**Background**

Water utilities and port authorities inspect intakes, dock walls and reservoir towers with divers, at high cost and risk. They are tendering for a small tethered underwater inspection vehicle with camera, lights and a gripper arm, which one technician can launch by hand. About 1,500 a year are expected.

**Goals**

- Work at 100 m in fresh and sea water.
- Hold station head-on in a 0.5 m/s current with 100 m of tether in the stream.
- Gripper: open 100 mm at the tips within 4 s, grip with 60 N, and keep its hold without power. It must stand a pull of 118 N along the arm.
- Carry 1.5 kg, weighed in water, in the jaws with the vehicle level.
- Give 10,000 lumens, with hand-aimed lamps at least 200 mm off the camera's axis. One light must stay on if the vehicle's supply fails.
- Dive for one hour at an average of 200 W. Batteries are changed on the quay without tools.
- Rise by itself in fresh water when power is lost.
- Record on a microSD card that comes out without opening the hull.

**Constraints**

- The buyers keep their handsets and reels: 200 m of 4 mm tether with four cores, one pair for data and one for the power switch. The vehicle is lifted out by this tether; allow for snatches of 250 N.
- Their positioning beacons are fixed by an M6 bolt.
- Ready to dive, it must fit a van locker of 900 × 600 × 500 mm and weigh at most 10 kg.
- Works cost, accessories included: at most €2,500.
- The maker has a general machine, sheet-metal and electronics shop. Its suppliers offer mouldings, castings, forgings, extrusions, rubber, springs, composites, foam and coatings.

## Design

**What the current, the load and the tether ask**

At 0.5 m/s the body, with about 0.08 m² of frontal area, drags with 10 N (½ × 1025 × 0.08 × 0.25). The tether, 100 m × 4 mm broadside at a drag coefficient of 1.2, adds 61 N. The thrusters must therefore give more than 72 N ahead.

The 1.5 kg load hangs about 0.47 m ahead of the vehicle's middle: 14.7 N × 0.47 m = 6.9 N m of pitch. At 100 m the water presses with 1.0 MPa.

**Pitching up against the jaws**

Four level thrusters and two upright ones would be the cheaper layout. The hull is 112 mm across, though, and upright ducts of 66 mm fit only beside it. Abreast, they give roll but no pitch, and the load needs pitch.

I use eight thrusters at the corners, each canted 31° up or down and 20° inward. Each then puts 0.81 of its thrust ahead, 0.29 sideways and 0.52 upward, so mixing gives all six motions. Four propellers of each hand cancel the torque.

I estimate 22 N from one thruster alone. When all eight share the battery's 28 A, I estimate 15.5 N each: 100 N ahead, 64 N up, and 8 × 15.5 N × 58 mm = 7.2 N m in pitch.

**Motors that may flood**

A sealed shaft on each thruster means 12,000 seals a year, each of which wears. The cost aim decides against them. Each motor is a potted outrunner that runs flooded, 0.25 N m at 4,800 rpm, and drives its propeller directly. A 4 mm stainless shaft runs in plastic bushes that the water lubricates.

Bases and bells are turned aluminium. Ducts are moulded in PC-ABS and propellers in PBT with 30% glass, each in two mirrored hands.

**One hull, with the battery as its rear half**

A separate battery housing would feed the electronics through wet connectors. Those rated at 10 A would need three contacts a pole for 28 A. Instead the battery slides into the hull behind two soft O-rings, and a dry 40 A connector meets inside.

Twelve 21700 cells hold 199 Wh, just short of the hour at 200 W. Eighteen hold 298 Wh (18 × 3.6 V × 4.6 Ah) and carry 9.3 A each.

The tubes are 6061, turned from thick-walled tube. The front one is 1.4 mm thick where it is relieved: 1.0 × 112 / (2 × 1.4) = 40 MPa, where 6061-T6 yields at 275. The battery tube is longer, with 1.8 mm where it is relieved. It should buckle near 2.6 E (t/D)^2.5 / (L/D) = 3.0 MPa, three times the working pressure; the short front one near 4.3. The 5 mm window over a 43 mm opening carries 1.24 × 1.0 × (21.5/5)² = 23 MPa; toughened glass bears about 120.

A sun-warmed hull can push the battery out: 0.02 MPa on a 108.8 mm bore is about 190 N. A moulded hood over the battery's dome takes this, hinged below and latched above on steel pins.

**Buoyancy inside 900 mm**

Four foam-filled floats on the side rods displace about 1.3 litres. A longer hull would need 133 mm more for that, which makes 918 mm overall and misses the locker. The cells lie low in the tube as a keel. Four stainless plates of 27 g under the lower rails set the trim.

**Frames and rails**

Folded plate frames would save tooling, but each would need separate brackets for four ducts, four rails and four rods. At 1,500 a year one PC-ABS moulding per end does it all. Its skin is 2.5 mm thick, with ribs and bosses drawn along the hull. Four 6 mm aluminium rails and four side rods join the ends.

The arm is pinched to the lower rails by four clamps. If the jaws snag as the vehicle is handled, a cross pull of 65 N at 0.34 m puts 22 N m on the rails. That bends them with about 130 MPa, against a yield of some 275. A cross hole there would leave under a third of the section modulus, so the rails are whole under the arm.

**A grip that stays shut**

Driving the jaws through gears would need current for as long as they hold. An M8 × 1.25 screw locks itself: its lead angle is 3°, its friction angle near 10°. The tips lie 107 mm out from the pivots, so 60 N there takes 2 × 60 N × 107 / 16 = 800 N, and 90 N more for seals and guides. At a friction of 0.15 these 890 N ask 0.75 N m of the gear motor.

With a 51 to 1 gear it gives 0.62 N m at its 0.8 A limit, which leaves 49 N at the tips. I use 71 to 1: 0.86 N m at the same current, within the 1 N m that the gears bear. That pulls about 1,030 N, of which 940 N remain. Each jaw gets 470 N × 16 mm = 7.5 N m, or 70 N at the tips. What is over 60 N is for a stiffer thread or seal.

Two thrust ball bearings carry the screw, and the nut is bronze. The push rod leaves the dry tube through two O-rings. The stroke of 10.2 mm takes 8.2 turns, 3.9 s at 126 rpm, and opens the tips 120 mm. The first 100 mm take 6.5 turns: 3.1 s, or 3.7 s when the battery is down to 18 V, at idle speed.

**Light beside the lens**

Two headlamps sit in the front frame. Two floodlights stand on a bar, 209.5 mm to each side. The bar is carbon tube: two lengths weigh 56 g, where aluminium would weigh about 98 g high above the hull. Disc springs hold the tilt and a knob clamps the swivel.

The light that must outlive the supply is a bought diver's lamp with its own battery, on a bent aluminium mast with foam floats. Buying it costs no tooling. Stand, hub and saddle are sawn from extrusions, whose dies cost far less than moulds.

**Sixteen ports and their leads**

One thick ring in the hull carries eight thruster sockets, four lamp sockets, tether, card, depth sensor and arm. The rear thrusters' leads are clipped to the side floats. The motor's lead passes its duct before the plug is potted on. Floodlight leads hang in free loops of about 300 mm, so the lamps can turn.

The tether forms an eye round a hook on the rear frame, so the plug takes no lifting load. The beacon goes on an M6 stud with two nuts, held by a bought pipe clamp on an HDPE post.

**Building and service**

Sockets and boards go onto the port ring first, then tube and nose. Collars, rails and the arm's holder follow, then the front frame with its thrusters, the floats and the rear frame. Battery, arm, light bar and mast come last, and the trim is set in a tank.

To change the battery: slide the latch's button, lift the latch, swing the hood down and draw the battery out by its ring. A thruster comes off with two screws and its plug; a rear one also has a cable clip to open.

**Check against the brief**

- Depth 100 m: met by calculation for tubes and window; seals to be pressure-tested, and corrosion in sea water tried.
- Current 0.5 m/s: 100 N against 72 N, but not shown. The tether pulls 75 mm above the thrust's axis: 4.6 N m of pitch, which brings four thrusters to 21 N of their estimated 22. The steeper cant below makes that 19 N; to be tested with it.
- Jaws: 100 mm at the tips in 3.1 s against 4, but not shown on a nearly empty battery: 3.7 s leaves out the seals' drag and, at 100 m, 50 N of water on the rod. The motor's speed under that load has to be worked out, then timed. Grip: 7.5 N m / 107 mm = 70 N at the tips against 60, met by calculation; motor and grip are to be tested. Hold without power: met.
- Pull of 118 N: to be tested, as the arm's clamps hold by friction. It puts 39 N on each tube screw and 29 N on each rail clamp, and bends the rails with about 30 MPa.
- 1.5 kg held level: missed. Pitch takes 96% of the thrust and lift another 23%. About 1.2 kg can be held level; more comes up hanging under the vehicle. Before release the thrusters must be canted more steeply: at 40°, with an arm of 87 mm instead of 58, pitch would take about 64% and lift 18%, with 89 N left ahead. The ducts' places in both frames have to be worked out again, as the front ones would run into the headlamps' plugs, and thrust is to be measured both ways, as half the propellers then run astern. This change isn't in the model yet, which still has the thrusters canted 31°.
- Light: about 14,000 lm estimated from four lamps, to be tested. Floodlights' LEDs over 200 mm off axis at every swivel angle: met. Independent light: met.
- One hour: 298 Wh against 200, to be tested. Battery change without tools: met.
- Rising in fresh water: to be set in the tank. The margin is only about 10 g, without the beacon, whose weight in water the buyers must give. Each trim plate left off adds 24 g.
- Card and M6 beacon: met.
- Tether: plug and clamp take the 4 mm size and the four cores, met; the data link over 200 m is to be tested.
- Snatch of 250 N on hook and eye: to be tested.
- Locker: 785 × 465 × 433 mm, and 530 mm wide with both lamps turned fully inward; met.
- Mass: 7.75 kg budgeted, about 8.2 kg wired and trimmed; met, to be weighed.
- Cost: not costed; to be priced against the €2,500 before release. Flooded motors, moulded frames, sawn extrusions and the bought lamp serve it.

Weak spots still open: a cross pull of about 140 N at the jaws bends the lower rails for good. Rails of 8 mm would bear about 330 N; the buyers have to say what pull to expect. The centre of buoyancy lies only some 4 mm above the centre of gravity, so the thrusters must hold the vehicle's attitude; if the buyers want it steady without power, foam must go higher or weight lower. All eight thrusters can't reach full thrust together.

design.py (build123d, millimetres) builds the pieces and their assembly, and ends with product, the parts list, where each made piece names the folder of its shop programs. Its other words: bodies: what moves as one, the first standing still; joins: how the copies of a body hold; joints: a tree, each at 0 in the pose drawn; after: joints that move first; holds_by: the pair that keeps a setting, or hand, or load; stops: copies that meet at the end of a range; loops: pins that close a linkage; couples: gears, screws, belts and cables; springs: their two ends; order: each copy with the way it comes from, and how far; show: about six seconds of the product at work; comes_out: pulls right out; slack: loose by nature, but captive; along: threaded on before the wire is fixed; yearly: how many are made in a year; spec: the ratings, loads, sizes and flows of such a product; drives: what moves each axis; tools: tool points with their payload; balances: it walks, flies, swims or balances; harnesses: wires and cables with their ends, holds and runs, cut to length. Part 1 of 5:

FILE: design.py
"""Tethered inspection ROV: eight canted thrusters, rod claw, floodlight bar and video light.

Vehicle sizes count from the middle of the camera bezel: x across, y aft, z up.
Turned pieces lie along their own z; their profiles are (diameter, z[, chamfer[, radius of the arc that leads there]]).
"""
import functools
from bisect import bisect
from collections import namedtuple
from itertools import accumulate
from math import acos, cos, degrees, exp, hypot, pi, radians, sin, sqrt, tan, tanh

from build123d import *


AXIS_HEIGHT = 128.5  # hull axis over the floor
SIDES = (1, -1)
CORNERS = [(1, 1), (-1, 1), (-1, -1), (1, -1)]
COARSE = {2: 0.4, 2.5: 0.45, 3: 0.5, 4: 0.7, 5: 0.8, 6: 1}
FINE = 1  # pitch of the fine threads
THREAD_ALLOWANCE = 0.12  # turned threads in aluminium are cut so much under (male) or over (female) their size; anodising takes 0.04 of it back
Drilled = namedtuple("Drilled", "at along d depth tap tap_depth countersink ream pitch", defaults=(0, 0, 0, 0, 0))
Turned = namedtuple("Turned", "outside inside threads reliefs", defaults=((), (), ()))
Threaded = namedtuple("Threaded", "male d pitch start end")
Relieved = namedtuple("Relieved", "bore d start end")  # a bore is opened out to d behind its mouth, to save weight


def polar(r, degrees, z=0):
    return Vector(r * cos(radians(degrees)), r * sin(radians(degrees)), z)


def tapped(at, along, size, length, through=False):
    pitch = COARSE[size]
    length += 2.5 * pitch * through
    return Drilled(Vector(at), Vector(along), size - pitch, length + 2 * pitch + 0.3 * size, size, length)


def flange_hole(at, along):
    """A short blind M2.5 in a wall that must stay tight."""
    return Drilled(Vector(at), Vector(along), 2.05, 5, 2.5, 3.7)


def groove(d, root, start, width):
    return [(d, start), (root, start), (root, start + width), (d, start + width)]


def shifted(points, z, way=1):
    """A piece of profile set down at z; way -1 turns it end for end."""
    return [(d, z + way * along, *rest) for d, along, *rest in points][::way]


# End frames
FRAME_SPAN = 448  # from the front frame's origin to the rear frame's
MIDDLE = FRAME_SPAN / 2
FRAME_WALL, FRAME_EDGE, FRAME_SKIRT = 2.5, 5, 4
LOBE = [(39, 56.5), (48, 63.5), (58, 72), (73, 80), (91, 82.5), (109, 79.5), (123, 69.5), (131, 55), (133, 42), (129, 28), (119.5, 14), (113, 0)]
FRONT_DOME = dict(hole=31, crown=60.5, top=0)
REAR_DOME = dict(hole=58.7, crown=62.3, top=-10)
TAB_FACE, TAB_THICK, TAB_RADIUS = 43, 3.5, 70.6
VENT_X = 104
GATE_LAND = (91, 67.5, -83)
HEADLAMP_X, HEADLAMP_Y, RETAINER_REACH, RETAINER_ANGLE, RETAINER_THICK = 69, 11, 21, -22, 1.5
DUCT_LUGS = [(117.5, 57, 61.5), (41.5, 47, 46)]  # seats on the frame
LUG_THICK = 3
PILOT = 2.3  # for 2.9 mm thread-forming screws
RIM_RIBS = [(16, 11), (19, 11), (22, 12), (25, 12), (28, 11), (31, 11), (37, 14), (40, 14), (43, 10)]  # which of the skin's curves carry a rib inside the rim, and to which of their points
SLEEVE_END, HINGE_RIB_X, HINGE, CATCH = 24, 19.5, (8, 64), (24, 63)  # y and z of the pins; the catch pins lie past centre
LATCH_WIDTH, LATCH_ENDS, LATCH_UNDER, LATCH_TOP, LATCH_WELL, LATCH_SWING = 56.4, (3.5, 31), 68, 72, (14.5, 28.5), 95
BOLT_Z, BOLT_END, BOLT_LENGTH, BOLT_TRAVEL, BUTTON_LENGTH, PIN_FIT = 66.35, 33.6, 22, 3, 6, 2.98
LATCH_SPRING = dict(wire=0.4, outer=4.2, active_coils=7, free_length=11, fitted_length=LATCH_WELL[1] - LATCH_WELL[0] - BUTTON_LENGTH)
HOOK = [(8.5, 68), (7.5, 83), (12.5, 83), (12.5, 78.5), (16.5, 78.5), (16.5, 87), (10, 91)]
HOOK_BROW, BROW_DEPTH = [(14.2, 80.5), (14.2, 85.7), (9.4, 88.7)], 4.5  # the inner edge of the rim that stands aft of its head

# Thrusters, along z from the duct's mouth
MOUTH = (78, 29, 53)
THRUSTER_RISE, THRUSTER_TOE = 31, 20
DUCT_LENGTH, DUCT_WAIST, DUCT_R, THROAT_R = 46, -14, 32.8, 29.3
HUB_SEAT, WIDE_STRUT, BLADE_PHASE = -7, 138, 108
STRUT = [(8, HUB_SEAT, 2.5), (12.2, HUB_SEAT, 1.3), (31, DUCT_WAIST - 0.5, -4)]  # radius, lower and upper edge
MOTOR_SCREWS = [polar(7.5, WIDE_STRUT - 60 + 120 * k) for k in range(3)]
MOTOR_SCREW_SEAT, PROP_SCREW_SEAT = -4.5, -44
PROP_SCREWS = [Vector(7 * side, 0) for side in SIDES]
MOTOR_D, STATOR_SEAT, STATOR_END, BELL_FACE, BELL_END = 27, -11, -34, -38.5, -41.5
BUSH_SEATS, CLIP_SEAT, SHIM_THICK = (-7.8, STATOR_END), -6.4, 0.5  # the clip goes on sideways, clear of the base
LEAD_Z, LEAD_SLOPE, MOTOR_LEAD_D, LEAD_HOLE, LEAD_SPOUT = -12.7, 18, 4.8, 5, 7
LEAD_TIE, LEAD_TIE_BAND, TIE_TONGUE, TONGUE_DROP = 24, (2.5, 1), (4.4, 2), LEAD_HOLE / 2 + 0.05  # how far along the lead it is tied to the duct; width and thickness of tie and tongue
PROP_RIM = -29
PROP_HUB = [(4, -59), (30.55, BELL_END - 0.5, 0, 24), (30.8, PROP_RIM)]
BLADE = [(12.5, 6.5, 5, 2.4), (20, 6.6, 3.3, 1.9), (28, 4.2, 1.5, 1.3)]  # radius, half chord, half rise, thickness
BLADE_Z = -36
MOTOR_BASE = Turned([(9, STATOR_END, 0.4), (9, STATOR_SEAT), (MOTOR_D, STATOR_SEAT, 0.2), (MOTOR_D, HUB_SEAT, 1.5)],
                    [(5.5, STATOR_END), (5.5, BUSH_SEATS[0]), (10, BUSH_SEATS[0]), (10, HUB_SEAT)])
MOTOR_BASE_HOLES = [tapped(p + (0, 0, HUB_SEAT), (0, 0, -1), 2, 4, True) for p in MOTOR_SCREWS]
ROTOR_BELL = Turned([(MOTOR_D, BELL_END, 0.5), (MOTOR_D, BELL_FACE), (24.7, BELL_FACE), (24.7, -35.5, 0.4), (9, -35.5), (9, -34.85)], [(4, BELL_END), (4, -34.85)])
ROTOR_BELL_HOLES = [tapped(p + (0, 0, BELL_END), (0, 0, 1), 2.5, 6, True) for p in PROP_SCREWS]
MOTOR_SHAFT = Turned([(4.03, BELL_END, 0.3), (4.03, -35.4), (3.95, -35), *groove(3.95, 3.2, CLIP_SEAT - 0.05, 0.7), (3.95, CLIP_SEAT + 1.9, 0.3)])  # knurled in the bell

# Hull
HULL_D, SEAL_BORE, HULL_THREAD, HULL_BORE, CABIN_D = 112, 108.8, 108, 106.9, 100
CAP_BORE, CAP_RELIEF = 102.6, 106
HULL_RING, HULL_SEAL, JOINT_SEAL = 104, 105.6, 105.3  # the O-rings' bore, and groove roots that squeeze them by 20 and 12.5%
SPIGOT_LENGTH, SEAL_WIDTH, SPIGOT_SEALS, SPIGOT_THREAD, MOUTH_THREAD = 21, 2.6, (2.4, 6.8), 13.5, 12.5  # the seals pass no thread, and keep it dry
SPIGOT = [(SEAL_BORE - 0.1, 0), *[p for z in SPIGOT_SEALS for p in groove(SEAL_BORE - 0.1, HULL_SEAL, z, SEAL_WIDTH)], (SEAL_BORE - 0.1, 10.5), (HULL_THREAD, 11),
          (106.2, 11), (106.2, SPIGOT_THREAD), (HULL_THREAD, SPIGOT_THREAD), (HULL_THREAD, SPIGOT_LENGTH, 0.7)]
TUBE_MOUTH = [(110, 0), (SEAL_BORE, 1.6), (SEAL_BORE, MOUTH_THREAD), (HULL_THREAD, MOUTH_THREAD), (HULL_THREAD, SPIGOT_LENGTH), (HULL_BORE, SPIGOT_LENGTH)]
NOSE_FACE, NOSE_END, RING_Y, RING_END, BATTERY_TUBE_Y, TAIL_Y, TAIL_END = 7, 46, 128, 212, 218, 438, 473
STACK_SEAT, BULKHEAD, BULKHEAD_BACK, LID_FLOOR, LID_SEAT = 192, 197, 201, 216, 223
WINDOW_D, WINDOW_THICK, WINDOW_SEAL, WINDOW_GASKET, WINDOW_SEAT, WINDOW_CLEAR = 50, 5, 8.2, 1, 12.8, 43
BEZEL_D, BEZEL_SEAT, BEZEL_COUNTERBORE, BEZEL_HOLE = 65, 5, 4.2, 2.3
BEZEL_SCREWS = [polar(29.3, 30 + 120 * k) for k in range(3)]
JOINT_SEALS = (203.5, 207.6)
KEY_PIN, KEY_LENGTH, KEY_SEAT = Vector(0, -46), 24, 5.3  # it enters the lid 2.9 before the contacts meet
CONNECTOR_D, CONNECTOR_FLANGE = 20, 5
CONNECTOR_SCREWS = [Vector(16 * side, 0) for side in SIDES]  # drilled in one jig with the key's holes, they clock both halves
BREATHER = Vector(0, -28)  # the air that the battery pushes ahead of it goes into the hull


def spigot_thread(z, way):
    return Threaded(True, HULL_THREAD, FINE, z + SPIGOT_LENGTH * way, z + SPIGOT_THREAD * way)


def hull_tube(start, end, relief, *bays):
    return Turned([(HULL_D, start, 0.3), (HULL_D, end, 0.3)], [*shifted(TUBE_MOUTH, start), *shifted(TUBE_MOUTH, end, -1)],
                  [Threaded(False, HULL_THREAD, FINE, z + MOUTH_THREAD * way, z + SPIGOT_LENGTH * way) for z, way in zip((start, end), SIDES)], [Relieved(HULL_BORE, relief, *bay) for bay in bays])


BEZEL = Turned([(BEZEL_D, 0, 0.5), (BEZEL_D, NOSE_FACE, 0.3)], [(61, 0), (47, 5.5), (47, NOSE_FACE)])
NOSE_CAP = Turned([(76, NOSE_FACE), (HULL_D, 38, 0, 38), (HULL_D, NOSE_END, 0.3), *shifted(SPIGOT, NOSE_END)],
                  [(50.1, NOSE_FACE, 0.3), *groove(50.1, 53.2, WINDOW_SEAL, SEAL_WIDTH), (50.1, WINDOW_SEAT), (WINDOW_CLEAR, WINDOW_SEAT), (WINDOW_CLEAR, 14.8), (88, 14.8), (96.5, 20), (CAP_BORE, 26), (CAP_BORE, NOSE_END + SPIGOT_LENGTH, 0.5)],
                  [spigot_thread(NOSE_END, 1)], [Relieved(CAP_BORE, CAP_RELIEF, 31, 44)])
NOSE_CAP_HOLES = [tapped(p + (0, 0, NOSE_FACE), (0, 0, 1), 2, 5) for p in BEZEL_SCREWS]
HULL_TUBE, BATTERY_TUBE = hull_tube(NOSE_END, RING_Y, 109.2, (67, 107)), hull_tube(BATTERY_TUBE_Y, TAIL_Y, 108.4, (239, 313), (319, 407), (412.5, 417))  # lands carry the first and last cell carrier
PORT_RING = Turned([*shifted(SPIGOT, RING_Y, -1), (HULL_D, RING_Y, 0.3), (HULL_D, RING_END, 0.3)],
                   [(CAP_BORE, RING_Y - SPIGOT_LENGTH, 0.5), (CAP_BORE, 132), (CABIN_D, 133), (CABIN_D, STACK_SEAT), (81, STACK_SEAT), (81, BULKHEAD), (CONNECTOR_D, BULKHEAD), (CONNECTOR_D, BULKHEAD_BACK),
                    (SEAL_BORE, BULKHEAD_BACK), *shifted(TUBE_MOUTH[:2], RING_END, -1)], [spigot_thread(RING_Y, -1)])
PORT_ROWS, PORT_FLAT, PORT_THREAD, PORT_WIDTH = (145, 174), 54, 10, 22
PORT_ANGLES = range(0, 360, 45)  # about the hull, from +x upward
TOP_FLAT, TOP_FLAT_ENDS, CARD_D, CARD_SEAL = 53.2, (130, 184), 20, (23.8, 1.2)
KEEL_FLAT_WIDTH = 20  # under the accessory socket, as deep as the top flat
FLANGE_LENGTH, FLANGE_WIDTH, FLANGE_THICK, CARD_FLANGE = 40, 17, 3, (28, 8)  # tether and accessory socket; the card port's width and corners
FLANGE_SCREWS = [Vector(16.5 * side, 0) for side in SIDES]  # the tether socket's stand as wide as the card port's, where the wall takes a blind thread
STACK_RODS = [polar(43.5, 22.5 + 90 * k) for k in range(4)]
COLLAR_Y, COLLAR_LENGTH, PEG_SEAT = 197, 16, 59.5
COLLAR_YS = (COLLAR_Y, 121)  # the second carries the rails behind the claw's and the light bar's mounts
PORT_RING_HOLES = [*[tapped((-p.X, p.Y, STACK_SEAT), (0, 0, 1), 3, 5.8) for p in STACK_RODS],
                   *[tapped((side * HULL_D / 2, 0, COLLAR_Y), (-side, 0, 0), 4, 8) for side in SIDES],
                   *[flange_hole((p.X, side * TOP_FLAT, PORT_ROWS[row]), (0, -side, 0)) for side, row in ((1, 0), (1, 1), (-1, 1)) for p in FLANGE_SCREWS],
                   *[Drilled(p + (0, 0, BULKHEAD_BACK), Vector(0, 0, -1), 3.2, 6) for p in CONNECTOR_SCREWS],
                   Drilled(KEY_PIN + (0, 0, BULKHEAD_BACK), Vector(0, 0, -1), 3.8, 7, ream=3.97), Drilled(BREATHER + (0, 0, BULKHEAD_BACK), Vector(0, 0, -1), 4, 6)]
PEG = Turned([(4, -10, 0.5), (4, -1.5), (3, -1.5), (3, 0), (11, 0, 0.3), (11, 12, 1)], [(0, 3.7), (3.3, 4.7), (3.3, 6), (4, 6), (4, 12)], [Threaded(True, 4, 0.7, -10, -1.5), Threaded(False, 4, 0.7, 12, 6)])
CAP_THREAD, CAP_SEAL, CAP_SEAL_BORE = 24, 22, 24.4  # card cap and lamp bezels
CAP_MOUTH = [(CAP_SEAL_BORE + 1, 0), (CAP_SEAL_BORE, 1.4)]  # a 20 degree lead-in that opens wider than the O-ring
CAP_NECK = [(CAP_SEAL_BORE - 0.1, 0), *groove(CAP_SEAL_BORE - 0.1, CAP_SEAL, 1, 2), (CAP_SEAL_BORE - 0.1, 3.4), (CAP_THREAD, 3.7), (22.6, 3.7), (22.6, 4.4), (CAP_THREAD, 4.4)]
CARD_JOINT, CARD_CAP_THREAD = 4, (8.6, 15.5)
CARD_PORT = Turned([(CARD_D - 0.1, -3, 0.5), (CARD_D - 0.1, 0), (44, 0), (44, FLANGE_THICK), (27, FLANGE_THICK), (27, CARD_JOINT), *shifted(CAP_NECK, CARD_JOINT), (CAP_THREAD, 14, 0.7)],
                   [(13, -3), (13, -2), (16, -2), (16, 14, 0.4)], [Threaded(True, CAP_THREAD, FINE, 14, CARD_JOINT + CAP_NECK[-1][1])])


def cap_thread(pitch, start, end):
    """From the sealing bore through the thread to its core."""
    return [(CAP_SEAL_BORE, start), (CAP_THREAD, start), (CAP_THREAD, end), (CAP_THREAD - pitch, end)]


CARD_CAP = Turned([(28, CARD_JOINT, 0.3), (28, 22, 0.8)], [*shifted(CAP_MOUTH, CARD_JOINT), *cap_thread(FINE, *CARD_CAP_THREAD), (CAP_THREAD - FINE, 19), (0, 19)], [Threaded(False, CAP_THREAD, FINE, *CARD_CAP_THREAD)])

# Electronics, stacked forward from the bulkhead
DISC_D, BOARD_THICK, PLATE_THICK, PAD_THICK, CAMERA_POST_LENGTH = 96, 1.6, 2, 0.5, 58
LENS_GAP = 2.6  # behind the window, which the water presses inward
SPACER, RIM_NOTCH = 30, (51.8, 6)  # notches, at a radius and with one, let plates and boards pass the sockets' tails
HEAT_PLATE_YS = [STACK_SEAT - k * (PLATE_THICK + PAD_THICK + BOARD_THICK + SPACER) for k in range(2)]
DRIVE_BOARD_YS = [y - PLATE_THICK - PAD_THICK for y in HEAT_PLATE_YS]
CONTROL_BOARD_Y = DRIVE_BOARD_YS[1] - BOARD_THICK - SPACER
CAMERA_PLATE_Y = CONTROL_BOARD_Y - BOARD_THICK - CAMERA_POST_LENGTH
PHASE_SOCKET_R, LAMP_SOCKET_R, POLE_X, WIRE_HOLE, BUS_HOLE, PHASE_HOLE, PHASE_PITCH, SIGNAL_HOLE = 33.1, 37, 4.5, 3.75, 3.5, 1.7, 3.96, 0.7  # the phases plug into JST VH headers
POLES, BUS_POSTS = ([Vector(POLE_X * side, y) for side in SIDES] for y in (0, -9))
SIGNAL_PINS = [Vector(3.7 * k, 5.2) for k in (-1, 0, 1)]
DRIVE_WINDOW, CONTROL_WINDOW = (12, 15, 7), (8, 34, 18)  # cable windows: height over the axis, length, width
BUS = ["VBUS", "GND", "ARM", "M1", "M2", "M3", "M4", "LAMP", "CLAW", "PACK"]
CONTROL_SOCKETS = [(-11, 28), (11, 28), (0, -14), (-28, -8), (28, -8)]  # rear drives, front drives, depth sensor, camera, modem
CAMERA_SCREWS = [Vector(17 * x, 17 * y) for x, y in CORNERS]
MODEM_SCREWS = [Vector(27 * x, 10 * y) for x, y in CORNERS]
CAMERA_SOCKETS, MODEM_SOCKETS = [(6, 1), (-6, 1), (0, -1)], [(14, -5, 2), (0, 5, 2), (-14, -5, 4)]  # across, up, pins
CAMERA_POST = Turned([(6, 0, 0.3), (6, CAMERA_POST_LENGTH, 0.3)])
CAMERA_POST_HOLES = [tapped((0, 0, 0), (0, 0, 1), 3, 12), tapped((0, 0, CAMERA_POST_LENGTH), (0, 0, -1), 3, 8)]
BUS_POST_LENGTH = SPACER + PLATE_THICK + PAD_THICK
BUS_POST = Turned([(6, 0, 0.2), (6, BUS_POST_LENGTH, 0.2)])
BUS_POST_HOLES = [tapped((0, 0, 0), (0, 0, 1), 3, 8), tapped((0, 0, BUS_POST_LENGTH), (0, 0, -1), 3, 8)]

# Battery: two banks of nine 21700 cells, 6S3P. They lie low and far aft, as a keel and against the claw's weight
CELL_D, CELL_LENGTH, CELL_RING, CELL_STEP, CELL_YS = 21.7, 70, 39.5, 35, (303, 384)
KEEL_CELLS = [polar(CELL_RING, 270 + CELL_STEP * k) for k in (-1, 0, 1)]
SIDE_CELLS = [polar(CELL_RING, 270 + 2 * CELL_STEP), Vector(26.2, 7.7), Vector(11.9, -11.2)]
CELL_PLACES = [*SIDE_CELLS, *KEEL_CELLS, *(Vector(-p.X, p.Y) for p in SIDE_CELLS)]
SHORT_SPACER, LONG_SPACER, TIE_ROD_LENGTH = 20, 45, 200
TIE_RODS = [polar(46.5, angle) for angle in (90, 270 - 1.5 * CELL_STEP, 270 + 1.5 * CELL_STEP)]
CARRIER_WINDOW, CARRIER_BORE, CARRIER_HEIGHT = Vector(0, 21), 32, 3
STRIP_THICK, STRIP_WIDTH, END_TAB, LINK_TAB = 0.3, 10, Vector(9, 20), Vector(-6, 9)
BATTERY_WIRES = [Vector(-9, 16), Vector(18, 0), *POLES[::-1]]
BATTERY_BOARD_D, BATTERY_BOARD_Y = 102, LID_SEAT + LONG_SPACER
SINK_D, SINK_EDGE = 101, -6  # the plate under the main switches; two posts, their ends in thermal paste, lead its heat into the lid
HEAT_POST, HEAT_POST_LENGTH = (4, 8), LONG_SPACER - PLATE_THICK - PAD_THICK
CARRIER_YS = list(accumulate([BATTERY_BOARD_Y + BOARD_THICK + LONG_SPACER, *(CARRIER_HEIGHT + gap for gap in (LONG_SPACER, SHORT_SPACER, SHORT_SPACER))]))
BATTERY_LID = Turned([(SEAL_BORE - 0.1, 201.5, 0.7), *[p for z in JOINT_SEALS for p in groove(SEAL_BORE - 0.1, JOINT_SEAL, z, SEAL_WIDTH)], (SEAL_BORE - 0.1, RING_END), (HULL_D, RING_END, 0.3), (HULL_D, BATTERY_TUBE_Y, 0.3), *shifted(SPIGOT, BATTERY_TUBE_Y)],
                     [(CAP_BORE, 201.5, 0.5), (CAP_BORE, RING_END), (CONNECTOR_D, RING_END), (CONNECTOR_D, LID_FLOOR), (85, LID_FLOOR), (85, LID_SEAT), (CAP_BORE, LID_SEAT), (CAP_BORE, BATTERY_TUBE_Y + SPIGOT_LENGTH, 0.5)],
                     [spigot_thread(BATTERY_TUBE_Y, 1)])
BATTERY_LID_HOLES = [*[tapped(p + (0, 0, LID_SEAT), (0, 0, -1), 3, 5.8) for p in TIE_RODS], Drilled(KEY_PIN + (0, 0, RING_END), Vector(0, 0, 1), 4.2, 9.5),
                     *[Drilled(p + (0, 0, RING_END), Vector(0, 0, 1), 3.2, 6) for p in CONNECTOR_SCREWS]]

# The battery's tail with its pull ring, and the hood that holds the battery in
TAIL_DOME, TAIL_BOSS, BOSS_END, VALVE_WELL = [(HULL_D, 454), (48, TAIL_END, 0, 55)], 28, 480, 18
PULL_Y, PULL_WIRE, PULL_R, PULL_BEND, PULL_LEG, PULL_PIVOT = 476.5, 2, 16.5, 3.5, 6, 3.5
BATTERY_TAIL = Turned([*shifted(SPIGOT, TAIL_Y, -1), (HULL_D, TAIL_Y, 0.3), *TAIL_DOME, (TAIL_BOSS, TAIL_END), (TAIL_BOSS, BOSS_END, 0.8)],
                      [(CAP_BORE, TAIL_Y - SPIGOT_LENGTH, 0.5), (CAP_BORE, 455), (78, 464), (58, 468), (10, 468), (10, TAIL_END - 1.2), (13.6, TAIL_END - 1.2), (13.6, TAIL_END), (VALVE_WELL, TAIL_END), (VALVE_WELL, BOSS_END, 0.3)],
                      [spigot_thread(TAIL_Y, -1), Threaded(False, PORT_THREAD, FINE, TAIL_END - 1.2, 468)])
BATTERY_TAIL_HOLES = [Drilled(Vector(side * TAIL_BOSS / 2, 0, PULL_Y), Vector(-side, 0, 0), 2.8, 7) for side in SIDES]
HOOD_D, HOOD_PLAY, HOOD_ARM_X, HOOD_EAR_X, HOOD_CHEEK, HOOD_WINDOW, HOOD_SWING = 117.4, 0.2, 30.6, 24.2, 4, (62, 43), 99.5
HOOD_RIM = TAIL_DOME[0][1] + HOOD_PLAY
HOOD_EAR = [(-55, HOOD_RIM), (-59.5, 437.5), (-62, 435.5), (-73.3, 432.5)]  # an ear's front edge, down to the heel that ends the swing

# Rails, side rods and floats
RAIL_X, RAIL_Z, RAIL_D, RAIL_Y = 26, 60, 6, 48
RAIL_SCREW_SEAT = RAIL_Y - 2
MOUNT_LENGTH, MOUNT_PITCH, FRONT_MOUNT, REAR_MOUNT, TRIM_STATION = 58, 50, 88, 338, 385
RAIL_STATIONS = sorted([*(y + side * MOUNT_PITCH / 2 for y in (FRONT_MOUNT, REAR_MOUNT) for side in SIDES), *COLLAR_YS, 162, 236, 278, TRIM_STATION])
RAIL_HOLES = [tapped((0, 0, RAIL_Y), (0, 0, 1), 2.5, 7), tapped((0, 0, FRAME_SPAN - RAIL_Y), (0, 0, -1), 2.5, 7), *[tapped((0, RAIL_D / 2, y), (0, -1, 0), 3, RAIL_D, True) for y in RAIL_STATIONS]]
LOWER_RAIL_HOLES = [h for h in RAIL_HOLES if not RAIL_Y < h.at.Z < COLLAR_Y]  # the lower rails are whole where they carry the claw
ROD_D, ROD_X, ROD_Z, ROD_Y, ROD_SCREW_Y, EAR_X = 9, 125, 42, 38.5, 42.5, 131.8
ROD_LEAD, ROD_BEND, ROD_RADIUS, ROD_CRANK, ROD_WALL = 23, 45, 18, 19, 1
FLOAT_X = ROD_X - 2 * ROD_RADIUS * (1 - cos(radians(ROD_BEND))) - ROD_CRANK * sin(radians(ROD_BEND))
ROD_STRAIGHT = 2 * (MIDDLE - ROD_Y - ROD_LEAD - 2 * ROD_RADIUS * sin(radians(ROD_BEND)) - ROD_CRANK * cos(radians(ROD_BEND)))
SIDE_ROD_HOLES = [Drilled(Vector(ROD_D / 2, side * (MIDDLE - ROD_SCREW_Y)), Vector(-1, 0), 3.2, ROD_D + 2) for side in SIDES]
ROD_PLUG_D = ROD_D - 2 * ROD_WALL - 0.2  # the plugs seal the tube and take its screws
ROD_PLUG = Turned([(ROD_PLUG_D, 0, 0.3), (ROD_PLUG_D, 16, 0.5)])
ROD_PLUG_HOLES = [tapped((ROD_PLUG_D / 2, 0, ROD_SCREW_Y - ROD_Y), (-1, 0, 0), 3, ROD_PLUG_D, True)]
FLOAT_LENGTH, FLOAT_TOP, FLOAT_UNDER, FLOAT_FOOT, FLOAT_HALF = 244, 26, -24, -31, 13.5  # the depth sets the trim
FLOAT_WALL, FLOAT_SLIT, CORE_PLAY, FLOAT_SCREW_SEAT = 1.6, 0.3, 0.15, 3
FLOAT_SCREWS = [Vector(x, 11) for x in (-108, -36, 36, 108)] + [Vector(108 * side, -13) for side in SIDES]
FLOAT_FOAM, LAMP_FOAM = 0.2, 0.16  # g/cm3; such rigid polyurethane crushes at 3 and 2.1 MPa, twice the pressure at 150 m and at the accessories' 100 m
TRIM_WEIGHT, TRIM_WEIGHTS = (64, 18, 3), 4  # their number and station are set in the tank
CLIP_REACH, CLIP_BAND, LEAD_D = 10, 1.2, 4

# The tether's eye: its clamp is pushed up to the hook's stem and screwed shut there
TETHER_EYE_R, TETHER_NECK_R, TETHER_PITCH, TETHER_SQUEEZE = 11.5, 14, 8, 0.6
TETHER_NECK_ANGLE = degrees(acos((TETHER_NECK_R + TETHER_PITCH / 2) / (TETHER_NECK_R + TETHER_EYE_R)))
TETHER_JAW = (16, 15, 4)  # along the tether, across it, thick
TETHER_SCREWS, TETHER_HOLES = [Vector(4.5 * side, 0) for side in SIDES], (2.5, 2.7)

# Headlamps and floodlights, along z from the front
LAMP_D, LAMP_JOINT, LAMP_GLASS_D, LAMP_GLASS = 28, 13, 22, (2, 5)
LED_BOARD_THICK = 0.8  # thin laminate on filled vias takes the place of a metal core
LAMP_PITCH, LAMP_BORE, LAMP_FLOOR, LED_BOARD_D, BOARD_RING = 0.75, 18, 12, 17.8, 15
LAMP_SEAT, LAMP_THREAD, REFLECTOR_END = LAMP_GLASS[1] + WINDOW_GASKET - 0.2, (9, 6.1), LAMP_FLOOR - LED_BOARD_THICK - 1.2  # the glass bears on the body through a gasket
HEADLAMP_SHOULDER, HEADLAMP_END, FLOOD_END, FLOOD_FOOT, SPOT_FACE = 20, 33, 58, (-13, 19), 10.4
LAMP_BEZEL = Turned([(LAMP_D, 0, 0.6), (LAMP_D, LAMP_JOINT, 0.3)],
                    [(25.5, 0), (20, 1.2), (20, LAMP_GLASS[0]), (LAMP_GLASS_D + 0.1, LAMP_GLASS[0]), *groove(LAMP_GLASS_D + 0.1, CAP_SEAL_BORE, LAMP_GLASS[0] + 0.5, 2), (LAMP_GLASS_D + 0.1, 5.2),
                     (CAP_THREAD - LAMP_PITCH, 5.2), *cap_thread(LAMP_PITCH, *LAMP_THREAD)[::-1], *shifted(CAP_MOUTH, LAMP_JOINT, -1)],
                    [Threaded(False, CAP_THREAD, LAMP_PITCH, *LAMP_THREAD)])  # its lip keeps the glass in, and an O-ring seals the glass's edge
REFLECTOR = Turned([(LAMP_BORE - 0.1, LAMP_SEAT), (LAMP_BORE - 0.1, REFLECTOR_END, 0.2)], [(16.4, LAMP_SEAT), (13, REFLECTOR_END)])  # it lies between the gasket and a soft ring on the board
LAMP_NOSE = [(CAP_THREAD, LAMP_SEAT, 0.7), *shifted(CAP_NECK, LAMP_JOINT, -1)]


def lamp_body(outside, chamber, stowage):
    """The chamber before the socket is widened for a turn of spare wire, which lets the board come 15 mm out of the body"""
    end = outside[-1][1]
    return Turned([*LAMP_NOSE, *outside], [(LAMP_BORE, LAMP_SEAT), (LAMP_BORE, LAMP_FLOOR), (0, LAMP_FLOOR), (0, chamber), (9, chamber), *groove(9, 12.6, end - 8 - stowage, stowage), (9, end - 7), (10, end - 7), (10, end)],
                  [Threaded(True, CAP_THREAD, LAMP_PITCH, LAMP_SEAT, LAMP_NOSE[1][1]), Threaded(False, PORT_THREAD, FINE, end, end - 7)])


HEADLAMP_BODY = lamp_body([(LAMP_D - 1, LAMP_JOINT, 0.2), (LAMP_D - 1, HEADLAMP_SHOULDER, 0.8), (16, HEADLAMP_SHOULDER), (16, HEADLAMP_END, 0.3)], 14.2, 9)
FLOOD_BODY = lamp_body([(LAMP_D, LAMP_JOINT, 0.3), *groove(LAMP_D, LAMP_D - 0.8, 25, 0.7), (LAMP_D, 52), (17, FLOOD_END, 0, 8)], 26, 14)
WIRE_WAY = Vector(0, 5.5, LAMP_FLOOR)
HEADLAMP_HOLES = [Drilled(WIRE_WAY, Vector(0, 0, 1), 6.2, 8)]
FLOOD_HOLES = [Drilled(WIRE_WAY, Vector(0, 0, 1), 6.2, 28), Drilled(Vector(0, *FLOOD_FOOT), Vector(0, 1, 0), 7.8, 13.5, ream=8)]

# Light bar
BAR_Z, BAR_D, BAR_BORE, BAR_END, SWIVEL_X = 107, 32, 30, 186, 209.5
FLOOD_TILTS, FLOOD_TOE, FLOOD_HEIGHT = (19, 16), 14, 45
EYE_D, EYE_THICK, EYE_NECK, EYE_BORE, TICKS, TICK_RADII, TICK_DEPTH = 30, 10, 12, 10, 24, (12, 13.7), 0.3
EYE_REACH = SWIVEL_X - BAR_END - 1.5
POST_FLAT, SWIVEL_SWING, TILT_MIDDLE, TILT_SWING = 5.3, 45, 10, 35
POST_FLANGE, INDEX_R, INDEX_CUTTER = 6.5, 8.5, (6, 0.8)  # the flange's upper face, and the marks in it that the ticks are read against
SWIVEL_PIN_D, TILT_PIN_D, STOP_PIN_LENGTH = 3, 5, 10
TILT_SHOULDER, TILT_SPRINGS, TILT_SPRING_HEIGHT = 10, 3, 0.8  # the disc springs stand 1 high when free
TILT_SEAT = TILT_SHOULDER - TILT_SPRINGS * TILT_SPRING_HEIGHT
BAR_CORE_D, BAR_CORE_LENGTH = 29.6, 172
SWIVEL_STOP = Vector((POST_FLAT + SWIVEL_PIN_D / 2) / cos(radians(SWIVEL_SWING)), 0, EYE_THICK / 2)
TILT_STOP = Vector((EYE_THICK + TILT_PIN_D) / 2 / cos(radians(TILT_SWING)), 0)
EYE_HOLES = [tapped((-EYE_REACH, 0, 0), (1, 0, 0), 5, 11), Drilled(SWIVEL_STOP, Vector(0, 0, -1), SWIVEL_PIN_D, EYE_THICK + 2)]
BAR_PLUG_HOLES = [Drilled(TILT_STOP, Vector(0, 0, 1), TILT_PIN_D, TILT_SEAT + 2)]
BAR_PLUG = Turned([(BAR_D, 0, 0.5), (BAR_D, 1.5), (BAR_BORE - 0.1, 1.5), (BAR_BORE - 0.1, 15, 0.6)], [(6.05, 0), (6.05, TILT_SEAT), (27, TILT_SEAT), (27, 15)])
LAMP_POST = Turned([(EYE_BORE - 0.06, -4, 0.4), (EYE_BORE - 0.06, 5), (21, 5), (21, POST_FLANGE, 0.5), (10, POST_FLANGE), (10, 32), (7, 32), (7, 34), (8.04, 34), (8.04, 41.5, 0.7)],
                   [(5, -4), (5, 5.5), (4.2, 5.5), (4.2, 7.5), (0, 8.76)], [Threaded(False, 5, 0.8, -4, 5.5)])  # knurled, and pressed into the lamp with its flat along the beam
LAMP_KNOB = Turned([(20, -23, 1.5), (20, -14, 0.5), (17, -14), (17, -5.5, 0.3), (8.2, -5.5), (8.2, -5), (3.9, -5), (3.9, -3.5), (5, -3.5), (5, 4, 0.6)], (), [Threaded(True, 5, 0.8, 4, -3.5)])
MOUNT_FOOT, MOUNT_UNDER, MOUNT_TOP, MOUNT_HALF = RAIL_Z + RAIL_D / 2, 69, 72, 30
STAND_TOP, HUB_TOP, HUB_HALF, HUB_FRONT = 89, 98, 22, -34
HUB_SCREWS = [Vector(16 * x, 22.5 * y) for x, y in CORNERS]
MOUNT_SCREWS = [Vector(RAIL_X * x, MOUNT_PITCH / 2 * y) for x, y in CORNERS]
MOUNT_HOLES = [Drilled(p + (0, 0, MOUNT_TOP), Vector(0, 0, -1), 3.4, 12) for p in MOUNT_SCREWS]
STAND_HOLES = [*MOUNT_HOLES, *[tapped(p + (0, 0, STAND_TOP), (0, 0, -1), 3, 5, True) for p in HUB_SCREWS]]
SADDLE_SCREWS = [Vector(11 * side, 0) for side in SIDES]
SADDLE_HOLES = [*MOUNT_HOLES, *[Drilled(p + (0, 0, MOUNT_TOP), Vector(0, 0, -1), 4.5, 7) for p in SADDLE_SCREWS]]

# Mast, video light and its floats
MAST_WIDTH, MAST_THICK, MAST_RADIUS, MAST_LEAN, MAST_HOLES = 18, 3, 3, 12, (4.5, 5.5)  # thickness and holes
MAST_HEEL, MAST_FOOT, MAST_HEIGHT, MAST_ARM, MAST_BOLT_Y, MAST_SCREW = 53, 17, 123, 44, 63, 34
HUB_HOLES = [*[Drilled(p + (0, 0, HUB_TOP), Vector(0, 0, -1), 3.4, 12) for p in HUB_SCREWS], tapped((0, MAST_BOLT_Y - FRONT_MOUNT, HUB_TOP), (0, 0, -1), 4, HUB_TOP - STAND_TOP, True)]
VIDEO_HEAD_D, VIDEO_BODY_D, VIDEO_OVERHANG, VIDEO_TIE, VIDEO_BALL = 62, 48, 85, 106, (0, -66, 38)
BLOCK_WIDTH, BLOCK_THICK, BLOCK_ENDS, BLOCK_WAIST, BLOCK_PAD = 49.5, 28, (-45, 33), 47, (40, 66, 1)
BLOCK_AXIS = VIDEO_BODY_D / 2 + BLOCK_PAD[2]  # the waist's centre lies this far under the block
MAST_TIE, TIE_WIDTH, TIE_THICK = 55, 4.8, 1.3
BEACON_CLAMP_Z = 113
BEACON_POST = Turned([(32, MOUNT_TOP, 0.5), (32, 86, 1), (22, 86), (22, 100), (28, 100, 1), (28, 124, 1), (18, 124), (18, 152, 2)])
BEACON_POST_HOLES = [tapped(p + (0, 0, MOUNT_TOP), (0, 0, 1), 4, 10.5) for p in SADDLE_SCREWS]

# Claw, along z toward the jaws, from its datum under the front frame
CLAW_DATUM, CLAW_TILT, CLAW_D = (0, 45, -94), 10, 33.5
CLAW_MOUTH, CLAW_BORE, CLAW_SEAL = 30, 29, 26.6  # the O-rings pass the screw holes in the wider mouth without touching
CLAW_END, CLAW_TAIL_JOINT, CLAW_MID_JOINT, CLAW_HEAD_JOINT, PIVOT_LINE, JAW_LENGTH = -105, -99, 47, 222, 248, 107
PIVOT_X, JAW_THICK, JAW_SWING, FORK_GAP, FORK_HALF, CLEVIS_WIDTH, CLEVIS_WAY = 16, 8, 32.6, 8.2, 8, 13, 13.4
CLAW_STROKE = round(PIVOT_X * tan(radians(JAW_SWING)), 1)
CLAW_SEALS, CLAW_SCREW_SET, CLAW_SOCKET = (8.5, 12.2), 4.5, Vector(0, 7)  # the socket stands high, so that its plug clears the deck
CLAW_FLANGE, CLAW_FLANGE_SCREWS = (26, 16), [Vector(10 * side, 0) for side in SIDES]  # the screws clock the socket's key, and with it the angled plug
CLAW_SPIGOT = [(CLAW_MOUTH - 0.1, 0), (CLAW_MOUTH - 0.1, 6.5), (CLAW_BORE - 0.1, 7), *[p for z in CLAW_SEALS for p in groove(CLAW_BORE - 0.1, CLAW_SEAL, z, 2)], (CLAW_BORE - 0.1, 16, 0.5)]
CLAW_TUBE_MOUTH = [(CLAW_MOUTH, 0, 0.3), (CLAW_MOUTH, 6.7), (CLAW_BORE, 8.1)]
GEARBOX_FACE, THRUST_SEATS, DRIVE_FLOOR, NUT_BACK, NUT_FRONT, GUIDE_PIN, LEAD = 124, (142, 146), 150, 157.5, 186.5, 160.5, 1.25
GEAR_MOTOR_LENGTH, THRUST_D, THRUST_HEIGHT, HEAD_BACK, CLAW_RELIEF = 66, 14, 4, 198, 31.6
GEARBOX_SCREWS = [polar(10, 45 + 90 * k) for k in range(4)]
ROD_SEALS, ROD_BUSH, FORK_FLOOR, JAW_SLOT_FLOOR, CLEVIS_BACK, CLEVIS_FLOOR, CLEVIS_END, HEAD_END = (204, 209), 213.5, 228.5, 240, 229, 237, 253, 253.5
TONGUE, CLAW_BOARD_SIZE = (-5, -83, -73), (24, 58)  # flat, from, to
CLAW_BOARD_SCREWS = [Vector(7 * side, TONGUE[0], -77.5) for side in SIDES]


def tube_screws(z, countersunk):
    """One of the three is on top; in the tail it is below, clear of the socket."""
    angles = (90, 210, 330) if z > 0 else (270, 30, 150)
    if countersunk:
        return [Drilled(polar(CLAW_D / 2, a, z), polar(-1, a), 2.7, 4, countersink=5.6) for a in angles]
    return [tapped(polar(CLAW_MOUTH / 2 - 0.05, a, z), polar(-1, a), 2.5, 4) for a in angles]


def claw_tube(start, end, *bays):
    tube = Turned([(CLAW_D, start, 0.3), (CLAW_D, end, 0.3)], [*shifted(CLAW_TUBE_MOUTH, start), *shifted(CLAW_TUBE_MOUTH, end, -1)], (), [Relieved(CLAW_BORE, CLAW_RELIEF, *bay) for bay in bays])
    return tube, [*tube_screws(start + CLAW_SCREW_SET, True), *tube_screws(end - CLAW_SCREW_SET, True)]


CLAW_REAR_TUBE, CLAW_REAR_TUBE_HOLES = claw_tube(CLAW_TAIL_JOINT, CLAW_MID_JOINT, (-82, -54), (-24, 30))  # full wall under the clamp
CLAW_FRONT_TUBE, CLAW_FRONT_TUBE_HOLES = claw_tube(CLAW_MID_JOINT, CLAW_HEAD_JOINT, (64, 205))
CLAW_COUPLING = Turned([*shifted(CLAW_SPIGOT[1:], CLAW_MID_JOINT, -1), *shifted(CLAW_SPIGOT[1:], CLAW_MID_JOINT)], [p for side in (-1, 1) for p in shifted([(16, 7), (24, 7), (24, 16, 0.5)], CLAW_MID_JOINT, side)])
CLAW_COUPLING_HOLES = [h for side in SIDES for h in tube_screws(CLAW_MID_JOINT + side * CLAW_SCREW_SET, False)]
CLAW_TAIL = Turned([(CLAW_D, CLAW_END, 1.5), (CLAW_D, CLAW_TAIL_JOINT, 0.3), *shifted(CLAW_SPIGOT, CLAW_TAIL_JOINT), (27, TONGUE[1]), (27, TONGUE[2], 0.5)])
CLAW_TAIL_HOLES = [*tube_screws(CLAW_TAIL_JOINT + CLAW_SCREW_SET, False), *[tapped(p, (0, -1, 0), 2, 8, True) for p in CLAW_BOARD_SCREWS],
                   *[Drilled(CLAW_SOCKET + (0, 0, CLAW_END), Vector(0, 0, 1), *size) for size in ((PORT_THREAD, 8), (9, 26))], *[flange_hole(CLAW_SOCKET + p + (0, 0, CLAW_END), (0, 0, 1)) for p in CLAW_FLANGE_SCREWS]]
CLAW_HEAD = Turned([(26, HEAD_BACK, 0.7), (26, 204), (24.5, 204), (24.5, 206), *shifted(CLAW_SPIGOT, CLAW_HEAD_JOINT, -1), (CLAW_D, CLAW_HEAD_JOINT, 0.3), (CLAW_D, FORK_FLOOR + 0.5), (43, 245), (43, 249), (35, HEAD_END, 0, 5)],
                   [(8.2, HEAD_BACK), *[p for z in ROD_SEALS for p in groove(8.2, 10.4, z, 2)], (8.2, ROD_BUSH), (10, ROD_BUSH), (10, HEAD_END)], [Threaded(True, 26, FINE, HEAD_BACK, 204)])


def pivot_hole(x):
    return [tapped((x, -FORK_HALF, PIVOT_LINE), (0, 1, 0), 3, FORK_HALF - FORK_GAP / 2, True), Drilled(Vector(x, FORK_HALF, PIVOT_LINE), Vector(0, -1, 0), 3.8, 8, ream=4.02)]


CLAW_HEAD_HOLES = [*tube_screws(CLAW_HEAD_JOINT - CLAW_SCREW_SET, False), *pivot_hole(PIVOT_X), *pivot_hole(-PIVOT_X)]
CLEVIS_HOLES = [Drilled(Vector(0, 0, CLEVIS_BACK), Vector(0, 0, 1), 4.2, CLEVIS_FLOOR - CLEVIS_BACK + 2), *pivot_hole(0)]
DRIVE_HOUSING = Turned([(25, GEARBOX_FACE, 0.3), (25, 146.5), (28, 148), (28, 206, 0.3)],
                       [(THRUST_D + 0.1, GEARBOX_FACE, 0.3), (THRUST_D + 0.1, THRUST_SEATS[0]), (8.1, THRUST_SEATS[0]), (8.1, THRUST_SEATS[1]), (THRUST_D + 0.1, THRUST_SEATS[1]), (THRUST_D + 0.1, DRIVE_FLOOR, 0.3), (25, DRIVE_FLOOR), (25, 196), (26, 196), (26, 206)],
                       [Threaded(False, 26, FINE, 206, 196)])
DRIVE_HOUSING_HOLES = [Drilled(p + (0, 0, GEARBOX_FACE), Vector(0, 0, 1), 2.7, 27.5) for p in GEARBOX_SCREWS]
GUIDE_SLOT = (CLAW_STROKE + 2, 3.1)  # between centres, width
LEAD_SCREW_END = 178.5  # the jaws shut before it reaches the push rod
LEAD_SCREW = Turned([(12, 126, 0.4), (12, THRUST_SEATS[0] - THRUST_HEIGHT, 0.3), (8, THRUST_SEATS[0] - THRUST_HEIGHT), *groove(8, 6.2, 146.5, 2), (8, LEAD_SCREW_END, 0.9)],
                    [(4.02, 126), (4.02, 134.5), (3.8, 134.5), (3.8, 135), (0, 136.14)], [Threaded(True, 8, LEAD, LEAD_SCREW_END, 148.5)])  # M8, greased
SET_SCREW = 130.5
LEAD_SCREW_HOLES = [Drilled(Vector(6, 0, SET_SCREW), Vector(-1, 0, 0), 2.5, 7, 3, 5.3)]
LEAD_NUT = Turned([(22, NUT_BACK, 0.4), (22, NUT_BACK + 6, 0.4), (12.6, NUT_BACK + 6), (12.6, NUT_FRONT, 0.3)], [(8, NUT_BACK), (8, 168.5), (9, 168.5), (9, 179.5), (10, 179.5), (10, NUT_FRONT)],
                  [Threaded(False, 8, LEAD, NUT_BACK, 168.5), Threaded(False, 10, FINE, NUT_FRONT, 179.5)])
GUIDE_SEAT = 5.8  # the 8 mm pins are pressed down to this radius, and end inside the housing's surface
LEAD_NUT_HOLES = [Drilled(Vector(0, 11 * side, GUIDE_PIN), Vector(0, -side, 0), 2.8, 11 - GUIDE_SEAT + 0.3 * 2.8, ream=2.97) for side in SIDES]
PUSH_ROD = Turned([(10, 180.5, 0.7), (10, 185), (8.5, 185), (8.5, NUT_FRONT), (12, NUT_FRONT), (12, HEAD_BACK - CLAW_STROKE, 0.3), (8, HEAD_BACK - CLAW_STROKE), (8, CLEVIS_BACK, 0.6)], (),
                  [Threaded(True, 10, FINE, 180.5, 185)])  # its collar meets the head when the jaws are open
PUSH_ROD_HOLES = [tapped((0, 0, CLEVIS_BACK), (0, 0, -1), 4, 9.5)]
JAW_LAP, JAW_SLOT, JAW_BORE = (9.5, 7.5, 4.1), (4.1, 3.2), 4.05  # the half lap's corner and depth; the slot's width and travel
JAW_TIP, TIP_LAYER = 6, 3  # one tip is a fork and the other a tongue: their length, and the middle layer's thickness
CLAMP_LENGTH, CLAMP_FLAT, CLAMP_SLIT, WEDGE_LENGTH = 26, 24, 2, 30
CLAMP_STATION = (CLAW_DATUM[1] + CLAMP_FLAT * sin(radians(CLAW_TILT)) - FRONT_MOUNT) / cos(radians(CLAW_TILT))
SADDLE_THICK, TOE_LENGTH, TOE_BACK, TOE_SCREW_X = 5, 10, 55, 31.5  # four clamps pinch the lower rails against the claw's saddle
TOE_TIP, TOE_HEEL, TOE_END, TOE_GAP, TOE_SEAT = 21.5, 35.5, 37.5, 0.6, RAIL_D + 0.1
SADDLE_TOP = MOUNT_FOOT + SADDLE_THICK
TOE_SCREWS = [Vector(TOE_SCREW_X * x, (MOUNT_LENGTH - TOE_LENGTH) / 2 * y) for x, y in CORNERS]
CLAW_SADDLE_HOLES = [Drilled(p + (0, 0, SADDLE_THICK), Vector(0, 0, -1), size, SADDLE_THICK + 2) for places, size in ((TOE_SCREWS, 3.4), (SADDLE_SCREWS, 4.5)) for p in places]
RAIL_CLAMP_HOLES = [tapped((TOE_SCREW_X, 0, TOE_BACK), (0, 0, 1), 3, MOUNT_FOOT - TOE_GAP - TOE_BACK, True)]
WEDGE_THICK = -SADDLE_TOP - (CLAW_DATUM[2] + CLAMP_STATION * sin(radians(CLAW_TILT)) + CLAMP_FLAT * cos(radians(CLAW_TILT)))
PINCH_SCREWS = [Vector(26, -7, 6.5 * side) for side in SIDES]
CLAW_CLAMP_HOLES = [*[tapped((p.X, CLAMP_FLAT, 0), (0, -cos(radians(CLAW_TILT)), -sin(radians(CLAW_TILT))), 4, 7.7) for p in SADDLE_SCREWS],
                    *[Drilled(p, Vector(0, 1, 0), 4.5, 7.5) for p in PINCH_SCREWS], *[tapped(p + (0, 8, 0), (0, 1, 0), 4, 6, True) for p in PINCH_SCREWS]]
WEDGE_HOLES = [Drilled(p, Vector(0, 0, -1), 4.5, 14) for p in SADDLE_SCREWS]

# Wet connectors, along z from their seat
SOCKET_CUPS, FLANGE_CUPS, PLUG_END, TETHER_PLUG_END, ANGLED_PLUG_EXIT = CABIN_D / 2 - PORT_FLAT, -3, 36, 71, (24, 0, 23)


# ---------------------------------------------------------------- features

def place(origin, z=(0, 0, 1), x=None):
    return Plane(origin=origin, z_dir=z, x_dir=x).location


def broken(points):
    """A profile with its chamfers worked in, as (radius, z, arc radius)."""
    corners = [Vector(p[0] / 2, p[1]) for p in points]
    out = []
    for k, (point, at) in enumerate(zip(points, corners)):
        size, arc = (*point[2:], 0, 0)[:2]
        ends = [at + (other - at).normalized() * size for other in (corners[k - 1], corners[(k + 1) % len(corners)])] if size else [at]
        out += [(p.X, p.Y, arc) for p in ends]
    return out


def half_section(piece):
    """The closed half section of a turned piece: up its outside and back down its inside."""
    first, last, inside = piece.outside[0][1], piece.outside[-1][1], list(piece.inside)
    inside = [(0, first)] * (not inside or inside[0][1] > first) + inside + [(0, last)] * (not inside or inside[-1][1] < last)
    return broken([*piece.outside, *inside[::-1]])


def section(piece):
    points = half_section(piece)
    with BuildSketch(Plane.XZ) as sketch:
        with BuildLine():
            for a, b in zip(points, points[1:] + points[:1]):
                if b[2]:
                    RadiusArc(a[:2], b[:2], -b[2])
                elif a[:2] != b[:2]:
                    Line(a[:2], b[:2])
        make_face()
        for relief in piece.reliefs:
            with Locations((0, relief.start)):
                Rectangle(relief.d / 2, relief.end - relief.start, align=Align.MIN, mode=Mode.SUBTRACT)
    return sketch.sketch


def pin(at, along, d, length, end_d=None):
    plane = Plane(origin=at, z_dir=along)
    return Solid.make_cylinder(d / 2, length, plane) if end_d is None else Solid.make_cone(d / 2, end_d / 2, length, plane)


def drill(holes):
    """Cuts drilled, tapped, reamed and countersunk holes into the piece that is being built."""
    for h in holes:
        point, start = 0.3 * h.d, h.at - h.along * 0.5
        add([pin(start, h.along, h.ream or h.d, h.depth - point + 0.5), pin(h.at + h.along * (h.depth - point), h.along, h.d, point, 0)], mode=Mode.SUBTRACT)
        if h.tap:
            add(pin(start, h.along, h.tap, h.tap_depth + 0.5), mode=Mode.SUBTRACT)
        if h.countersink:
            add(pin(start, h.along, h.countersink + 1, h.countersink / 2, 1), mode=Mode.SUBTRACT)


def turned(piece, holes=()):
    with BuildPart() as part:
        revolve(section(piece))
        drill(holes)
    return part.part


def facet(points):
    return Face(Wire.make_polygon(points))


def ruled(*outlines):
    return Solid.make_loft([Wire.make_polygon(points) for points in outlines], ruled=True)


# ---------------------------------------------------------------- end frames

def blend(a, b, reach):
    """The lesser of two heights, rounded where they meet."""
    return min(a, b) - (max(reach - abs(a - b), 0) / reach) ** 3 * reach / 6


def face_y(x, z, dome):
    """How far aft a frame's face lies: swept wings, blended into the dome over the hull."""
    wing = 1.2 + 19 * (abs(x) / 130) ** 2.8 + (0.88 + 0.65 * exp(-(x / 100) ** 4)) * (hypot(z, 60) - 60)
    r = hypot(x, z)
    out = min(max(r - 30, 0) / (dome["crown"] - 30), 1)
    cap = dome["top"] + (40 - dome["top"]) * (1 - sqrt(1 - out * out)) + 8 * max(r - dome["crown"], 0)
    return blend(wing, cap, min(4 + z * z / 60, 16))


def frame_rim(dome):
    return Edge.make_spline([polar(dome["crown"], a) for a in (90, 81, 72, 64)] + [Vector(p) for p in LOBE], [Vector(1, 0), Vector(0, -1)], scale=False)


def skin_points(dome):
    """A quarter of a frame's face as curves from the rim, over the rounded edge, to the middle opening."""
    rim = frame_rim(dome)
    curves = []
    for t in [i / 44 for i in range(45)]:
        edge, normal = rim @ t, (rim % t).rotate(Axis.Z, 90)
        spoke = polar(1, 90 - 90 * t - 32 * (tanh(5 * t) - t))
        span = (edge - spoke * dome["hole"]).length
        poles = [spoke * dome["hole"], spoke * (dome["hole"] + 0.3 * span), edge - (normal * (1 - t * t) + edge.normalized() * t * t) * min(0.3 * span, 15), edge]
        fine = []
        for u in [sin(pi * k / 400) for k in range(201)]:
            p = poles[0] * (1 - u) ** 3 + poles[1] * 3 * u * (1 - u) ** 2 + poles[2] * 3 * u * u * (1 - u) + poles[3] * u ** 3
            over = max(FRAME_EDGE - max((edge - p).dot(normal), 0.6 * (edge - p).length), 0)
            roll = (FRAME_EDGE - sqrt(max(FRAME_EDGE ** 2 - over ** 2, 0))) * min(span / 25, 1)
            fine.append(Vector(p.X, face_y(p.X, p.Y, dome) + roll, p.Y))
        skirt = -blend(-FRAME_SKIRT, fine[-1].Y - RAIL_Y + 1, 8) if edge.X < HEADLAMP_X else FRAME_SKIRT
        fine = [fine[-1] + Vector(normal.X * 0.05, 1, normal.Y * 0.05) * skirt, *fine[::-1]]
        run = [0, *accumulate((b - a).length for a, b in zip(fine, fine[1:]))]
        lead = min(40, run[-1])
        spots = [min(lead * k / 24 + (run[-1] - lead) * (k / 24) ** 2.2, run[-1] - 1e-9) for k in range(25)]
        curves.append([fine[j] + (fine[j + 1] - fine[j]) * ((s - run[j]) / (run[j + 1] - run[j])) for s in spots for j in [bisect(run, s) - 1]])
    return curves


def under_skin(curves, depth):
    """The curves so deep under a frame's face, but for the first and the last."""
    grid = []
    for before, curve, after in zip(curves, curves[1:], curves[2:]):
        inward = [(curve[min(k + 1, 24)] - curve[max(k - 1, 0)]).cross(after[k] - before[k]).normalized() for k in range(25)]
        grid.append([p - n * depth for p, n in zip(curve, inward)])
    return grid


def skin_faces(curves, depth):
    """The four quarters of the surface that lies so deep under a frame's face."""
    grid = under_skin([*([Vector(-p.X, p.Y, p.Z) for p in c] for c in curves[5:0:-1]), *curves, *([Vector(p.X, p.Y, -p.Z) for p in c] for c in curves[-2:-7:-1])], depth)
    quarter = Shell.make_loft([Wire([Edge.make_spline(curve, parameters=list(range(25)))]) for curve in grid]).face()
    quarter = quarter.split(Plane.YZ).split(Plane.XY)
    half = [quarter, quarter.mirror(Plane.YZ)]
    return half + [face.mirror(Plane.XY) for face in half]


def skin_edges(face):
    """A quarter's edge at the middle opening, and its edge at the rim."""
    return sorted((e for e in face.edges() if min(abs((e @ 0.5).X), abs((e @ 0.5).Z)) > 1), key=lambda e: e.length)


def frame_shell(dome):
    outer, inner = (skin_faces(skin_points(dome), depth) for depth in (0, FRAME_WALL))
    lips = [Face.make_surface_from_curves(a, b) for o, i in zip(outer, inner) for a, b in zip(skin_edges(o), skin_edges(i))]
    return Solid(Shell(outer + inner + lips)).fix()


def thruster_place(x, z, front=1):
    toe, rise = radians(THRUSTER_TOE), radians(THRUSTER_RISE)
    return place((x * MOUTH[0], MIDDLE + front * (MOUTH[1] - MIDDLE), z * MOUTH[2]), (-x * sin(toe) * cos(rise), -front * cos(toe) * cos(rise), z * sin(rise)), (x * cos(toe), -front * sin(toe), 0))


def skin_normal(x, z, dome, reach=1):
    return Vector(face_y(x - reach, z, dome) - face_y(x + reach, z, dome), 2 * reach, face_y(x, z - reach, dome) - face_y(x, z + reach, dome)).normalized()


def duct_outline(dome):
    """Where the duct passes the frame's wall, seen along the draw."""
    duct, outline = Plane(thruster_place(1, 1)), []
    for a in range(0, 360, 15):
        line = [duct.from_local_coords(polar(DUCT_R + 0.4, a, -k / 10)) for k in range(300)]
        front = next(k for k, p in enumerate(line) if p.Y >= face_y(p.X, p.Z, dome))
        back = next(k for k, p in enumerate(line) if p.Y >= face_y(p.X, p.Z, dome) + FRAME_WALL / skin_normal(p.X, p.Z, dome).Y)
        outline.append(line[back if (line[0] - duct.origin).Y < 0 else front])
    return outline


def spread(points, gap, y):
    middle = sum(points, Vector()) / len(points)
    return [Vector(p.X, y, p.Z) + Vector(p.X - middle.X, 0, p.Z - middle.Z).normalized() * gap for p in points]


def fourfold(solids):
    half = [*solids, *(s.mirror(Plane.YZ) for s in solids)]
    return half + [s.mirror(Plane.XY) for s in half]


def quartered(solid):
    return solid & Pos(0, -50, 0) * Solid.make_box(200, 200, 200)


def doubled(half, plane):
    return half.fuse(half.mirror(plane), glue=True)


def duct_window(dome):
    outline = duct_outline(dome)
    rings = [[spread(outline, (p.Y + 3 - y) * 0.02, y)[k] for k, p in enumerate(outline)] for y in (-5, 72)]
    return Solid.make_loft([Wire([Edge.make_spline(ring, periodic=True, parameters=list(range(len(ring) + 1)))]) for ring in rings], ruled=True)


def duct_cheek(dome):
    """The wall that closes the recess where the duct's mouth lies behind the face."""
    outline, ribs = duct_outline(dome), []
    for k in range(12, 18):
        near, far = spread(outline, 0.7, 0)[k], spread(outline, 2.7, 0)[k]
        back = max(outline[k].Y - 0.3, face_y(near.X, near.Z, dome) + 4.5)
        ribs.append([near + (0, face_y(near.X, near.Z, dome) + 1.5, 0), far + (0, face_y(far.X, far.Z, dome) + 1.5, 0), spread(outline, 2.4, back)[k], spread(outline, 1, back)[k]])
    return ruled(*ribs)


def frame_boss(x, seat, z, d, dome):
    """A boss that ends inside the wall, also where wing and dome meet."""
    ahead = pin((x, seat, z), (0, -1, 0), d + 4, 60)
    for slope, depth in [(dome, 0.7)] + [(FRONT_DOME, 0.35)] * (dome is REAR_DOME and x < dome["crown"]):
        normal = skin_normal(x, z, slope, 12)
        ahead = ahead.split(Plane(origin=Vector(x, face_y(x, z, slope), z) + normal * FRAME_WALL * depth, z_dir=normal), Keep.BOTTOM)
    return pin((x, seat, z), (0, -1, 0), d, 50, d + 1.6).cut(ahead)
